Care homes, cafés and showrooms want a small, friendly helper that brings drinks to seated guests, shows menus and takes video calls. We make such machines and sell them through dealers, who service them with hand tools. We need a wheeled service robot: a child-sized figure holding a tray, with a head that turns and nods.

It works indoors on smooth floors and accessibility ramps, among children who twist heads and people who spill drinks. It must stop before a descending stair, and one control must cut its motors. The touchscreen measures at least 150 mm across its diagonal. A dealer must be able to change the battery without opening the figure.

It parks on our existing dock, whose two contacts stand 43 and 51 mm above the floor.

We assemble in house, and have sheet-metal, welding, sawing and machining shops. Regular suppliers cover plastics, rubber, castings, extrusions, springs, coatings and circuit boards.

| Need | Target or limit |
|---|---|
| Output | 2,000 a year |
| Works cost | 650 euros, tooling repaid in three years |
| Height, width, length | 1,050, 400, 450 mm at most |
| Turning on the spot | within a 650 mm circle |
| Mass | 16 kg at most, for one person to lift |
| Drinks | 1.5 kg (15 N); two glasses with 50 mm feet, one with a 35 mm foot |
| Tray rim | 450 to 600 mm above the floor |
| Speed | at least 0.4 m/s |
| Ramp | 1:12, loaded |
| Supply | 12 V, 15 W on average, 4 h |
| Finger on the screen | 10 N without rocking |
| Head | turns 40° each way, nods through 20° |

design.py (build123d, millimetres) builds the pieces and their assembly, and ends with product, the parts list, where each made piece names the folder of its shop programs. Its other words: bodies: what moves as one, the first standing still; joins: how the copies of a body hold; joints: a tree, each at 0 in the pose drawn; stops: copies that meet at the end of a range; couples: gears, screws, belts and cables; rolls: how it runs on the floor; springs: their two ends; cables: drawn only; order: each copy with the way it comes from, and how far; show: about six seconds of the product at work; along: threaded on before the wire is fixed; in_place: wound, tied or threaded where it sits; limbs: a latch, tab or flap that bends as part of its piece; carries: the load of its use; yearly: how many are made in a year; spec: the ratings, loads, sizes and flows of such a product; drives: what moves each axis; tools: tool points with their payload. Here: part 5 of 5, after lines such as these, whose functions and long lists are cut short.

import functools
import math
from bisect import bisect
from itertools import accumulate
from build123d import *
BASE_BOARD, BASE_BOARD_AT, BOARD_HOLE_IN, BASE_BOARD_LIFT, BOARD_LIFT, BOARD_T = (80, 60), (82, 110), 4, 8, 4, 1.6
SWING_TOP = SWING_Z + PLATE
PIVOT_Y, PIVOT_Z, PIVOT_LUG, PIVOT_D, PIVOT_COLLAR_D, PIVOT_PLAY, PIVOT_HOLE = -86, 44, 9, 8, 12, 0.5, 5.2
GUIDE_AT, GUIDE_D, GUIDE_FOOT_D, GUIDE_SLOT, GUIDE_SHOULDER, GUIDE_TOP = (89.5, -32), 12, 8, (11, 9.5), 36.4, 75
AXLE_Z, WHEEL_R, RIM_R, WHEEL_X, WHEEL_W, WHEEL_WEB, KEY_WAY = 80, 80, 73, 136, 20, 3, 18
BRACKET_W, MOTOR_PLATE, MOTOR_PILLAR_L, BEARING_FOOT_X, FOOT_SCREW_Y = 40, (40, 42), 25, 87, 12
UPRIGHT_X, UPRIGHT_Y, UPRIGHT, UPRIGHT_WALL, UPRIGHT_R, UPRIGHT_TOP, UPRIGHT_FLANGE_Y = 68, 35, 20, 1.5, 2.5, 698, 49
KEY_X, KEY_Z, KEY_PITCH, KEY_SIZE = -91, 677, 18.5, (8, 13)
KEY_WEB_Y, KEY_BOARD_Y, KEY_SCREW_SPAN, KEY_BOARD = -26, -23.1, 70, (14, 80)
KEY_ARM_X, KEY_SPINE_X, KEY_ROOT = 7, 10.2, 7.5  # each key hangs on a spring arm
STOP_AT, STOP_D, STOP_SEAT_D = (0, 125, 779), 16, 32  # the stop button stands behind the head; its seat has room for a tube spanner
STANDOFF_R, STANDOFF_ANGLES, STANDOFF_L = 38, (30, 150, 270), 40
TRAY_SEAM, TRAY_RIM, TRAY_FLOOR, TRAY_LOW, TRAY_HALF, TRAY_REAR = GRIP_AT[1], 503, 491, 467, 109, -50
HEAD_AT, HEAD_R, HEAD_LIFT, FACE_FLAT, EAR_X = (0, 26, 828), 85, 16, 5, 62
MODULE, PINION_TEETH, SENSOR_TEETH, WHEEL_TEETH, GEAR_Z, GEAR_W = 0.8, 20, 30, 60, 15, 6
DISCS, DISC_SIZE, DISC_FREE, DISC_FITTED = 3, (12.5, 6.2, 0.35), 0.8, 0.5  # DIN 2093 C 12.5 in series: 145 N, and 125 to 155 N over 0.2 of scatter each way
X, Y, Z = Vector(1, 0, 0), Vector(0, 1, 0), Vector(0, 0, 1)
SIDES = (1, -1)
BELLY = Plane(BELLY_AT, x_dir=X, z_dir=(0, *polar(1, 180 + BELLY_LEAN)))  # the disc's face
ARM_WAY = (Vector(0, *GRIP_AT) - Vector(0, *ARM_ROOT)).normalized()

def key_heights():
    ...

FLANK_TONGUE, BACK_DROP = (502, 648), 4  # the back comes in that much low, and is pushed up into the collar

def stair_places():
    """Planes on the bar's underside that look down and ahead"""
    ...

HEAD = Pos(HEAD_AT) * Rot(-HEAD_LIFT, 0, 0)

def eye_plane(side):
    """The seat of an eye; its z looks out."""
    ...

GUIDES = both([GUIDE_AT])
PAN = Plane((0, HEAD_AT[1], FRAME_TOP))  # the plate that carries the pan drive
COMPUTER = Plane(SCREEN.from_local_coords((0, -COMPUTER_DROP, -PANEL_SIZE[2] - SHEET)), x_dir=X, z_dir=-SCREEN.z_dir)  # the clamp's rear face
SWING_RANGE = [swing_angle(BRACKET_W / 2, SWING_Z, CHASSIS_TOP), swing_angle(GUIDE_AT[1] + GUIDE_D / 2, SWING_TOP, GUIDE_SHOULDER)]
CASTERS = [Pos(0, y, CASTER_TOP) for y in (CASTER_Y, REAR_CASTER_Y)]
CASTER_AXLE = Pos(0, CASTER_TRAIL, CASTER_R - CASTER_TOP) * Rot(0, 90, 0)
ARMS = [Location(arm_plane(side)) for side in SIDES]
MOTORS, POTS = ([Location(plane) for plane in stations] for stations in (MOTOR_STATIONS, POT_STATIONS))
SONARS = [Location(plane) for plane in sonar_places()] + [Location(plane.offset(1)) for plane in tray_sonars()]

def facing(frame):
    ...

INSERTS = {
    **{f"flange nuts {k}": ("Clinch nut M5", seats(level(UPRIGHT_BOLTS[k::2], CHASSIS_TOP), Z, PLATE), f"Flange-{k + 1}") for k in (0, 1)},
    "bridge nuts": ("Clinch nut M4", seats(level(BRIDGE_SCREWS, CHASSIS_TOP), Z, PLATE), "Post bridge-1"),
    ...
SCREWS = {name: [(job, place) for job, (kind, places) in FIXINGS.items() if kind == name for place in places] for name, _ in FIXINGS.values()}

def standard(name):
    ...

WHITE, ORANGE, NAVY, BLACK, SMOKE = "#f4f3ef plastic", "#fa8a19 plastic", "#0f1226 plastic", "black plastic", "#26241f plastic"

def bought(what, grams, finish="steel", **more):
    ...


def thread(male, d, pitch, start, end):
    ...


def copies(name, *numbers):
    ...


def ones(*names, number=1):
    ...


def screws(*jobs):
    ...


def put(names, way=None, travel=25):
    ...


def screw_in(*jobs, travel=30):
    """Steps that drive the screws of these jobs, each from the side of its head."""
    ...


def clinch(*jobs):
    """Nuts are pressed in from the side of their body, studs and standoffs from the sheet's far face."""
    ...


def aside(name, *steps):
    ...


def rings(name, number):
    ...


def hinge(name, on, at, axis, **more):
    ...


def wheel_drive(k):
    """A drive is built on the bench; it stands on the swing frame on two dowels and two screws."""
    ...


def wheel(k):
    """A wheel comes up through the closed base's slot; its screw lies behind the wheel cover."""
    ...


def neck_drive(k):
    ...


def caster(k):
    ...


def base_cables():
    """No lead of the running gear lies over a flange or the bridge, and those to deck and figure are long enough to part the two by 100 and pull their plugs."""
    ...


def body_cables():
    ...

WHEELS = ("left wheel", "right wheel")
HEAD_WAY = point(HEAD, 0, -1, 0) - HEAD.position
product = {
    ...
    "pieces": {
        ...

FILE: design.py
        "Fill light": bought("white LED 4.4 mm, 3 V 20 mA", 0.2, "#efe9c8 plastic"),
        "Ultrasonic sensor": bought("ultrasonic range sensor 12.5 mm in rubber sleeve, 40 kHz, 5 V, two-wire bus", 3, BLACK),
        "Floor sensor": bought("infrared floor sensor module, 5 V", 3, BLACK),
        "Stair sensor": bought("infrared time-of-flight distance sensor 12 mm, 4 degree beam, 1.2 m, 50 Hz, 5 V, two-wire bus", 3, BLACK),
        "Dock sensor": bought("infrared receiver 16 mm with all-round lens, 5 V", 3, BLACK),
        "Main switch": bought("snap-in rocker switch 21 x 15, 12 V 10 A", 5, BLACK),
        "Stop button": bought("latching stop button 16 mm, normally closed, 12 V 3 A", 14, threads=[thread(True, STOP_D, 1, (0, 0, 0), (0, 0, -14))]),
        "Stop button nut": bought("panel nut M16 x 1", 3, threads=[thread(False, STOP_D, 1, (0, 0, 0), (0, 0, 3))]),
        "Charge jack": {"bought": "JACK 5.5x2.1"},
        "Jack nut": bought("panel nut M8 x 1", 1, threads=[thread(False, 8, 1, (0, 0, 0), (0, 0, 2))]),
        "Wheel bearing inner ring": {"bought": "BEARING 608"},
        "Wheel bearing outer ring": {"bought": "BEARING 608"},
        "Neck bearing inner ring": {"bought": "BEARING 6805"},
        "Neck bearing outer ring": {"bought": "BEARING 6805"},
        "Tilt bearing inner ring": bought("flanged ball bearing F688ZZ, 8 x 16 x 5", 1.4),
        "Tilt bearing outer ring": bought("flanged ball bearing F688ZZ, 8 x 16 x 5", 3),
        "E-clip": {"bought": "DIN6799 6"},
        "Circlip": bought("circlip DIN 471 25 x 1.2", 2, "blackened steel"),
        "Dowel pin": {"bought": "ISO2338 3x8"},
        "Dowel pin 3x6": {"bought": "ISO2338 3x6"},
        "Wheel washer": bought("large washer 5.3 x 15 x 2", 2.4, "zinc steel"),
        "Disc springs": bought(f"{DISCS} disc spring washers DIN 2093 C 12.5 x 6.2 x 0.35 in series, {DISCS * DISC_FREE:.1f} free, 145 N as fitted", 0.8, "blackened steel", material="spring steel"),
        "Spring washer": bought("large washer 4.3 x 20 x 1.2", 2.8, "zinc steel"),
        "Clutch washer": bought("large washer 3.2 x 12 x 1", 0.8, "zinc steel"),
        "Neck grommet": bought("rubber grommet 11 x 14 for 2 mm sheet", 0.6, "black rubber", material="rubber"),
        "Ear grommet": bought("rubber grommet 6 x 9 for 2 mm sheet", 0.4, "black rubber", material="rubber"),
        "Cable tie": bought("cable tie 3.6 x 140", 0.5, BLACK, material="PA6", flexible=True),
        "Cable clip": bought("self-adhesive cable clip 10 x 10", 0.4, BLACK, material="PA6"),
        "Motor pillar": bought("steel hexagon spacer M3 x 25, female ends", 4.4, "zinc steel", threads=[thread(False, 3, 0.5, (0, 0, 0), (0, 0, 8)), thread(False, 3, 0.5, (0, 0, MOTOR_PILLAR_L), (0, 0, MOTOR_PILLAR_L - 8))]),
        "Board pillar": bought("brass hexagon spacer M3 x 8, tapped through", 1.3, "brass", threads=[thread(False, 3, 0.5, (0, 0, 0), (0, 0, BASE_BOARD_LIFT))]),
        "Tilt spacer": bought("aluminium spacer 8.2 x 11 x 27", 3, "aluminium"),
        "Standoff": bought("hexagon standoff M3 x 40, male and female", 8, "brass", threads=[thread(False, 3, 0.5, (0, 0, 0), (0, 0, -8)), thread(True, 3, 0.5, (0, 0, -STANDOFF_L), (0, 0, -STANDOFF_L - 5))]),
        **{name: {"bought": standard(name)} for name in SCREWS},
    },
    "bodies": {
        "frame": ["Chassis-1"],
        "swing": ["Swing frame-1"] + [copy for name in ("Pivot bush", "Bearing bracket", "Bearing block", "Bearing spacer", "Motor plate", "Wheel motor") for copy in copies(name, 1, 2)]
                 + copies("Wheel bearing outer ring", 1, 2, 3, 4) + copies("Motor pillar", *range(1, 9)) + copies("Dowel pin 3x6", 2, 3, 5, 6)
                 + screws("drive feet", *[f"{job} {k}" for job in ("motor", "block", "motor plate") for k in (0, 1)]),
        **{name: ones("Wheel motor shaft", "Coupling", "Axle", "E-clip", "Wheel hub", "Tread", "Hub insert", "Wheel washer", number=k + 1) + copies("Wheel bearing inner ring", 2 * k + 1, 2 * k + 2)
           + copies("Dowel pin 3x6", 3 * k + 1) + screws(f"motor flat {k}", f"axle flat {k}", f"wheel {k}") for k, name in enumerate(WHEELS)},
        "front swivel": ["Caster fork-1"],
        "front roller": ["Caster wheel-1"],
        "rear swivel": ["Caster fork-2"],
        "rear roller": ["Caster wheel-2"],
        "neck": ones("Neck column", "Pan wheel", "Dowel pin", "Circlip", "Neck bearing inner ring", "Yoke hub", "Yoke", "Neck grommet") + ones("Neck motor", "Potentiometer", "Potentiometer nut", number=2) + copies("Tilt bearing outer ring", 1, 2)
                + screws("yoke", "yoke hub 0", "yoke hub 1", "neck motor 1"),
        "head": ones("Face shell", "Rear head shell", "Crown", "Camera", "Tilt shaft", "Tilt wheel", "Tilt spacer", "Left cheek", "Right cheek")
                + [copy for name in ("Tilt bearing inner ring", "Ear cap", "Eye lens", "Eye diffuser", "Lamp board", "Fill light") for copy in copies(name, 1, 2)] + copies("Ear grommet", 1, 2, 3, 4)
                + screws("eye nut 0", "eye nut 1", "cheek 0", "cheek 1", "tilt wheel", "rear of head", "eyes"),
        # A pinion slips on its hub past 0.8 N m at the head (145 N, two faces at radius 4.7, friction 0.2, 3:1); it stands here with the hub
        **{f"{axis} motor": ones("Neck motor shaft", "Clutch hub", "Pinion", "Pressure washer", "Disc springs", "Clutch washer", number=k + 1) + screws(f"clutch flat {k}", f"clutch {k}") for k, axis in enumerate(("pan", "tilt"))},
        **{f"{axis} pot": ones("Potentiometer shaft", "Sensor pinion", number=k + 1) for k, axis in enumerate(("pan", "tilt"))},
    },
    "joins": [
        *[[f"Upright-{n}", f"Flange-{n}", "weld"] for n in (1, 2)],
        ["Post tube-1", "Post flange-1", "weld"],
        ["Post cap-1", "Post tube-1", "weld"],
        *[[f"Tread-{n}", f"Wheel hub-{n}", "overmould"] for n in (1, 2)],
        *[[f"Wheel hub-{n}", f"Hub insert-{n}", "overmould"] for n in (1, 2)],
        *[[f"Dowel pin 3x6-{3 * n - back}", f"{piece}-{n}", "press"] for n in (1, 2) for back, piece in ((2, "Axle"), (1, "Bearing bracket"), (0, "Bearing bracket"))],
        *[[copy, "Chassis-1", "press"] for copy in copies("Dowel pin 3x6", 7, 8)],
        *[[copy, "Swing frame-1", "press"] for copy in copies("Pivot bush", 1, 2)],
        *[[copy, "Chassis-1", "glue"] for copy in copies("Cable clip", 1, 2, 3, 4)],
        *[[f"E-clip-{n}", f"Axle-{n}", "snap"] for n in (1, 2)],
        *[[f"Wheel bearing outer ring-{n}", f"Bearing block-{(n + 1) // 2}", "press"] for n in (1, 2, 3, 4)],
        *[[copy, sheet, "press"] for job, (_, _, sheet) in INSERTS.items() for copy in screws(job)],
        *[[f"Cable tie-{n}", f"Upright-{n}", "tie"] for n in (1, 2)],
        *[[copy, "Battery-1", "press"] for copy in ones("Battery fuse", "Battery receptacle")],  # a sprung receptacle on the terminal's blade
        ["Battery pad-1", "Battery strap-1", "glue"],
        ["Touchscreen-1", "Screen gasket-1", "glue"],
        *[[f"{end} strip-1", "Tub-1", "glue"] for end in ("Front", "Rear")],
        *[[copy, "Tub-1", "glue"] for copy in copies("Charge contact", 1, 2)],
        *[[copy, "Tub-1", "glue"] for copy in copies("Ultrasonic sensor", *range(1, 11))],
        *[[f"Ultrasonic sensor-{10 + n}", f"Sonar bezel-{n}", "glue"] for n in (1, 2)],
        *[[copy, "Tray underside-1", "glue"] for copy in copies("Sonar bezel", 1, 2) + copies("Stair sensor", 1, 2, 3, 4)],
        ["Dock sensor-1", "Deck-1", "glue"],
        ["Vent hood-1", "Deck-1", "glue"],
        *[[f"{side} leg front-1", f"{side} leg rear-1", "glue"] for side in ("Left", "Right")],  # cement in the half-lap closes the seam between the screws
        ["Main switch-1", "Deck-1", "snap"],

        *[["Post trim-1", f"{side} post cover-1", "glue"] for side in ("Left", "Right")],
        *[[copy, "Chest-1", "glue"] for copy in ones("Screen gasket", "Motion sensor") + copies("Microphone", 1, 2)],
        ["Belly disc-1", "Chest-1", "glue"],  # on peelable tape: a suction cup lifts it off the screws behind it
        *[[copy, "Tray top-1", "glue"] for copy in copies("Cup window", 1, 2, 3)],
        ["Neck bearing outer ring-1", "Pan carrier-1", "press"],
        ["Dowel pin-1", "Neck column-1", "press"],
        ["Circlip-1", "Neck column-1", "snap"],
        *[[f"Sensor pinion-{n}", f"Potentiometer shaft-{n}", "press"] for n in (1, 2)],
        *[[copy, "Yoke-1", "glue"] for copy in copies("Tilt bearing outer ring", 1, 2)],  # retaining compound
        ["Neck grommet-1", "Yoke-1", "snap"],
        *[[f"Ear grommet-{n}", f"{side} cheek-1", "snap"] for n, side in enumerate(("Left", "Left", "Right", "Right"), 1)],
        ["Crown-1", "Face shell-1", "glue"],
        *[[copy, "Crown-1", "glue"] for copy in ["Camera-1", *copies("Fill light", 1, 2)]],
        *[[f"Eye diffuser-{n}", "Face shell-1", "glue"] for n in (1, 2)],  # on peelable tape, like the belly disc
        *[[f"Eye lens-{n}", f"Eye diffuser-{n}", "glue"] for n in (1, 2)],
        *[[f"Ear cap-{(n + 1) // 2}", f"Ear grommet-{n}", "press"] for n in (1, 2, 3, 4)],
    ],
    "joints": [
        hinge("swing", "frame", (0, PIVOT_Y, PIVOT_Z), X, range=SWING_RANGE, lifted=True),  # the wheels sink only in a hollow, or when the robot is lifted
        *[hinge(name, "swing", (side * WHEEL_X, 0, AXLE_Z), X) for name, side in zip(WHEELS, SIDES)],
        {**hinge("pan", "frame", PAN.origin, Z, range=[-45, 45]), "moves": "neck"},  # lugs stop a hand at 50
        {**hinge("tilt", "neck", HEAD_AT, X, range=[-4, 20]), "moves": "head"},
        *[hinge(f"{axis} {part}", on, place.position, facing(place)) for part, places in (("motor", MOTORS), ("pot", POTS)) for axis, on, place in zip(("pan", "tilt"), ("frame", "neck"), places)],
        *[hinge(f"{end} swivel", "frame", place.position, Z) for end, place in zip(("front", "rear"), CASTERS)],
        *[hinge(f"{end} roller", f"{end} swivel", (place * CASTER_AXLE).position, X) for end, place in zip(("front", "rear"), CASTERS)],
    ],
    "stops": [
        {"joint": "swing", "at": SWING_RANGE[0], "between": ["Swing frame-1", "Chassis-1"]},
        {"joint": "swing", "at": SWING_RANGE[1], "between": ["Swing frame-1", "Guide post-1"]},
    ],
    "limbs": [
        {"name": f"key {n}", "of": "Key strip-1", "box": [[KEY_X - 6, KEY_WEB_Y - 40, z - KEY_ROOT - 0.5], [KEY_X + KEY_ARM_X + 1.5, KEY_WEB_Y + 1.3, z + KEY_ROOT + 0.1]],
         "at": [KEY_X + KEY_ARM_X, KEY_WEB_Y + 0.6, z + KEY_ROOT], "axis": [1, 0, 0], "range": [0, 1.6]}
        for n, z in enumerate(key_heights(), 1)
    ],
    "springs": [{"copy": f"Drive spring-{n}", "from": ["swing", [x, y, SWING_TOP]], "to": ["frame", [x, y, GUIDE_TOP]]} for n, (x, y) in enumerate(GUIDES, 1)],
    "couples": [
        {"follows": f"{axis} {part}", "drive": axis, "ratio": -WHEEL_TEETH / teeth, "between": [f"{gear}-{n}", f"{axis.title()} wheel-1"]}
        for part, gear, teeth in (("motor", "Pinion", PINION_TEETH), ("pot", "Sensor pinion", SENSOR_TEETH)) for n, axis in enumerate(("pan", "tilt"), 1)
    ],
    "drives": [
        *[{"joint": name, "by": ones("Wheel motor", "Wheel motor shaft", number=n), "rated": 1.0, "peak": 2.3, "speed": 360, "brake": False} for n, name in enumerate(WHEELS, 1)],
        *[{"joint": axis, "by": ones("Neck motor", "Neck motor shaft", number=n), "rated": 0.4, "peak": 0.8, "speed": 45, "brake": False} for n, axis in enumerate(("pan", "tilt"), 1)],
    ],
    "tools": [{"on": "Tray top-1", "at": [0, -135, TRAY_FLOOR], "payload_kg": 1.5}],
    "rolls": {"along": [0, -1, 0], "wheels": [["left wheel", "Tread-1"], ["right wheel", "Tread-2"], ["front roller", "Caster wheel-1"], ["rear roller", "Caster wheel-2"]]},
    "carries": [{"on": ["Tray top-1"], "newtons": 15}],
    # Rails: BAT, 12 V from the 9 Ah battery through the 7.5 A fuse on its terminal, which a crowbar diode blows if the battery is reversed; then the main switch.
    #   LOGIC, 12 V 1.3 A from BAT through a cut-off that opens under 10.9 V and closes again over 11.9 V. It feeds the relay's coil, the motion board's
    #   5 V 2 A converter and the neck board's 5 V 5 A one, which gives 2.3 A, and 2.9 A at the speaker's peaks.
    #   MOTOR, 12 V 6 A from BAT through a transistor and an 8 A relay in series; the stop button opens both. The transistor ramps up after the relay has closed.
    #   The relay holds itself, and only a new rising edge of the motion board's RUN picks it up, so releasing the stop starts nothing: a key must be pressed.
    #   CHARGE, 19 V 2 A from an adapter on the jack or in the dock, through a diode each to the power board's 2 A charger. It holds the battery at 13.7 V (2.28 V a cell),
    #   and stops outside 0 to 45 C; only after a run does the motion board raise that to 14.4 V, for six hours: 5 Ah go back in 6 hours with the robot on.
    #   There are no holding brakes: the bridges short the windings at rest, and the open relay brakes the motors through the 2.2 ohm resistor on the chassis,
    #   on a lead of its own; it takes 27 W when the robot is pushed at 1 m/s. There are no fans.
    # Motion board (MOTOR and LOGIC by the cross lead): a 3.6 A bridge for each wheel motor, 2.4 A at its peak, on a six-core lead with its encoder;
    #   the control lead, which works relay and charger and reports stop button and adapter; both rails' voltages; four floor sensors; the dock sensor;
    #   a bus switch with a branch each for the rear and front chains of ultrasonic sensors and, through the post, the tray board with three cup sensors, two ultrasonic and four stair sensors
    # Neck board (MOTOR, LOGIC and the stop button's loop by the trunk in the left leg): a bridge for each neck motor, 0.6 A at its peak; both potentiometers; the key board;
    #   the motion sensor; belly and eye lamps; 5 V and 3.3 V serial to the computer. Tilt motor, tilt potentiometer and eye leads pass the neck column.
    # Computer: touchscreen on a flat cable, speaker, both microphones, and the camera with its fill lights on a USB lead with a 4-way 1.25 mm plug.
    # The head's plugs go down the neck column one at a time; trunk and link are taped to the uprights before the legs go on.
    # Sockets that take the same plug have their supply pins in the same order; the battery's lead alone ends in an XT30 plug.
    "cables": base_cables() + body_cables(),
    "order": [
        put("Chassis-1"), put(copies("Dowel pin 3x6", 7, 8), Z), put(copies("Cable clip", 1, 2, 3, 4), Z), *caster(0), *caster(1), *screw_in("caster brackets"),
        put("Brake resistor-1", Z), *screw_in("brake resistor"), aside("strap", put("Battery strap-1"), put("Battery pad-1", -Z, 70)), put("@strap", Z, 75), *screw_in("strap"),
        *wheel_drive(0), *wheel_drive(1),
        aside("swing frame", put("Swing frame-1"), put("Pivot bush-1", X), put("Pivot bush-2", -X), put("@drive 1", Z), put("@drive 2", Z), *screw_in("drive feet"), put("Pivot pin-1", X), put("Pivot pin-2", -X)),
        put("@swing frame", Z, 75), *screw_in("pivot 0", "pivot 1"), put(copies("Guide post", 1, 2), Z, 75), *screw_in("guide feet"),
        put(copies("Drive spring", 1, 2), Z, 65), put(copies("Spring washer", 1, 2), Z), *screw_in("guide tops"),
        put(copies("Board pillar", *range(1, 9)), Z), *screw_in("board pillars"), put(ones("Power board", "Motion board"), Z, 70), *screw_in("base boards"),
        aside("tub", put("Tub-1"), put(copies("Floor sensor", 1, 2, 3, 4), Z, 50), *screw_in("floor sensors"), *[put(f"Ultrasonic sensor-{n}", facing(place)) for n, place in enumerate(SONARS[:10], 1)],
              put(copies("Charge contact", 1, 2), Y), put("Charge jack-1", Y), put("Jack nut-1", -Y), put(ones("Front strip", "Rear strip"), Z)),
        put("@tub", -Z, 75), *screw_in("tub"),
        # The running gear is now whole. All that follows is held to it by screws from beneath (uprights, bridge, deck) and by the wheel covers:
        # with these out, it comes away from the finished figure, and drives and boards lie open.
        *[step for n in (1, 2) for step in (aside(f"upright {n}", put(f"Flange-{n}"), *clinch(f"flange nuts {n - 1}"), put(f"Upright-{n}", Z)), put(f"@upright {n}", Z, 80))], *screw_in("uprights"),
        aside("bridge", put("Post bridge-1"), *clinch("post studs", "bridge nuts")), put("@bridge", Z, 75), *screw_in("bridge"),
        aside("deck", put("Deck-1"), put(copies("Foot", 1, 2), Z), *screw_in("feet"), put(ones("Main switch", "Dock sensor", "Vent hood"), Z, 30)),
        put("@deck", Z, UPRIGHT_TOP), *screw_in("deck"), *wheel(0), *wheel(1),
        aside("post", put("Post flange-1"), put("Post tube-1", Z), put("Post cap-1", Z)), put("@post", Z), *screw_in("post"),
        put("Left post cover-1", X, 40), put("Right post cover-1", -X, 40), *screw_in("post cover 0", "post cover 1"), put("Post trim-1", -Y),
        aside("tray", put("Tray underside-1"), *[put(f"Stair sensor-{n}", plane.z_dir) for n, plane in enumerate(stair_places(), 1)]),
        put("@tray", Z, 40), put("Tray clamp-1", Z, 60), *screw_in("tray clamp"), put(copies("Sonar bezel", 1, 2), -Y), put(copies("Ultrasonic sensor", 11, 12), -Y),
        aside("tray top", put("Tray top-1"), put(copies("Cup window", 1, 2, 3), Z), put("Tray board-1", -Z), *screw_in("tray board")), put("@tray top", Z, 25), *screw_in("tray", travel=50),
        *[step for k, side in enumerate(("Left", "Right")) for step in (aside(f"leg {k + 1}", put(f"{side} leg front-1"), put(f"{side} leg rear-1", Y), *screw_in(f"leg {k}")), put(f"@leg {k + 1}", Z, UPRIGHT_TOP))],
        aside("hip", put("Hip frame-1"), *clinch("hip nuts 0", "hip nuts 1", "belly nuts", "speaker and back nuts", "neck board standoffs"),
              put("Neck board-1", Z), *screw_in("neck board"), put("Speaker-1", -Z, 50), *screw_in("speaker")),
        put("@hip", Z, 190), *screw_in("hip frame 0", "hip frame 1"), {"put": copies("Cable tie", 1, 2), "in_place": "tied"},
        aside("column", put("Neck column-1"), put("Dowel pin-1", X), put("Pan wheel-1", -Z, 35)),
        aside("pan carrier", put("Pan carrier-1"), put(rings("Neck bearing", 1), -Z)),
        aside("pan drive", put("Chest frame-1"), *clinch("frame nuts 0", "frame nuts 1", "pan nuts"), put("@pan carrier", Z), *screw_in("pan carrier"), put("Thrust ring-1", Z), *neck_drive(0), put("@column", Z, 35), put("Circlip-1", -Z), put(copies("Standoff", 1, 2, 3), Z)),
        put("@pan drive", Z, 60), put("Left shoulder bracket-1", X), put("Right shoulder bracket-1", -X), *screw_in("chest frame 0", "chest frame 1", travel=35),
        aside("computer", put("Screen clamp-1"), *clinch("computer standoffs", "stay nuts"), put("Computer-1", COMPUTER.z_dir), *screw_in("computer")),
        aside("chest", put("Chest-1"), put("Motion sensor-1", -Y), put(copies("Microphone", 1, 2), Y, 80), put("Screen gasket-1", Y, 110), put("Touchscreen-1", Y, 110),
              put("Key strip-1", Y, 80), put("Key board-1", Y, 80), *screw_in("keys"), put("@computer", Y, 110), *screw_in("screen")),
        put("@chest", Vector(0, -1, 0.35), 110), *screw_in("chest", "stays"), put("Lamp board-3", -Y, 35), *screw_in("belly lamp"), put("Belly disc-1", BELLY.z_dir),
        aside("collar", put("Collar-1"), put("Stop button-1", Z, 30), put("Stop button nut-1", -Z)), put("@collar", Z, 55), *screw_in("collar"),
        aside("face", put("Crown-1"), put("Camera-1", -HEAD_WAY, 15), put(copies("Fill light", 1, 2), HEAD_WAY), put("Face shell-1", HEAD_WAY, 90)),
        *[aside(f"cheek {k + 1}", put(f"{name} cheek-1"), *clinch(f"eye nut {k}"), put(copies("Ear grommet", 2 * k + 1, 2 * k + 2), X * side)) for k, (name, side) in enumerate(zip(("Left", "Right"), SIDES))],
        aside("head", put("Yoke-1"), put("Neck grommet-1", -Z), put("Yoke hub-1", -Z), *screw_in("yoke"), put(rings("Tilt bearing", 1), X), put(rings("Tilt bearing", 2), -X), *neck_drive(1), put("Tilt shaft-1", X, 110),
              put("Tilt wheel-1", X, 35), put("Tilt spacer-1", -X, 35), put("@cheek 1", X, 35), put("@cheek 2", -X, 35), *screw_in("cheek 0", "cheek 1", "tilt wheel"),
              put("Rear head shell-1", -HEAD_WAY, 70), *screw_in("rear of head"), put("@face", HEAD_WAY, 150), put(copies("Lamp board", 1, 2), HEAD_WAY, 35), *screw_in("eyes"),
              *[put(f"{name}-{n}", facing(HEAD * Location(eye_plane(side)))) for name in ("Eye diffuser", "Eye lens") for n, side in enumerate(SIDES, 1)]),
        put("@head", Z, 50), *screw_in("yoke hub 0", "yoke hub 1"), put("Ear cap-1", X), put("Ear cap-2", -X),
        *[step for k, side in enumerate(SIDES) for step in (aside(f"arm {k + 1}", put(f"Arm upper-{k + 1}"), put(f"Arm lower-{k + 1}", -facing(ARMS[k])), *screw_in(f"arm {k}")),
                                                            put(f"@arm {k + 1}", ARM_WAY, 60), put(f"Grip-{k + 1}", X * side, 95), *screw_in(f"arm root {k}", travel=45))], *screw_in("grips"),
        {"put": ["Back-1"], "path": [[0, 0, -BACK_DROP], [0, 100, 0]]}, *screw_in("back", travel=70),
        aside("battery", put("Battery-1"), put(ones("Battery fuse", "Battery receptacle"), -X)), put("@battery", -Z, 80), put("Battery hatch-1", -Z), *screw_in("hatch"),
    ],
    "show": [
        {"light": True, "seconds": 0.4},
        {"move": {"roll": 450, "tilt": 16}, "seconds": 1.8},
        {"move": {"pan": 40, "tilt": 0}, "seconds": 1},
        {"move": {"pan": -40}, "seconds": 1.5},
        {"move": {"pan": 0, "tilt": 20}, "seconds": 1},
        {"move": {"tilt": 0}, "seconds": 0.6},
    ],
    "spec": {
        "grams": 14500,
        "volts": 12,
        "watts": 15,
        "run_hours": 4,
        "loads": [{"on": "Tray top-1", "newtons": 15, "way": [0, 0, -1]}],
    },
}
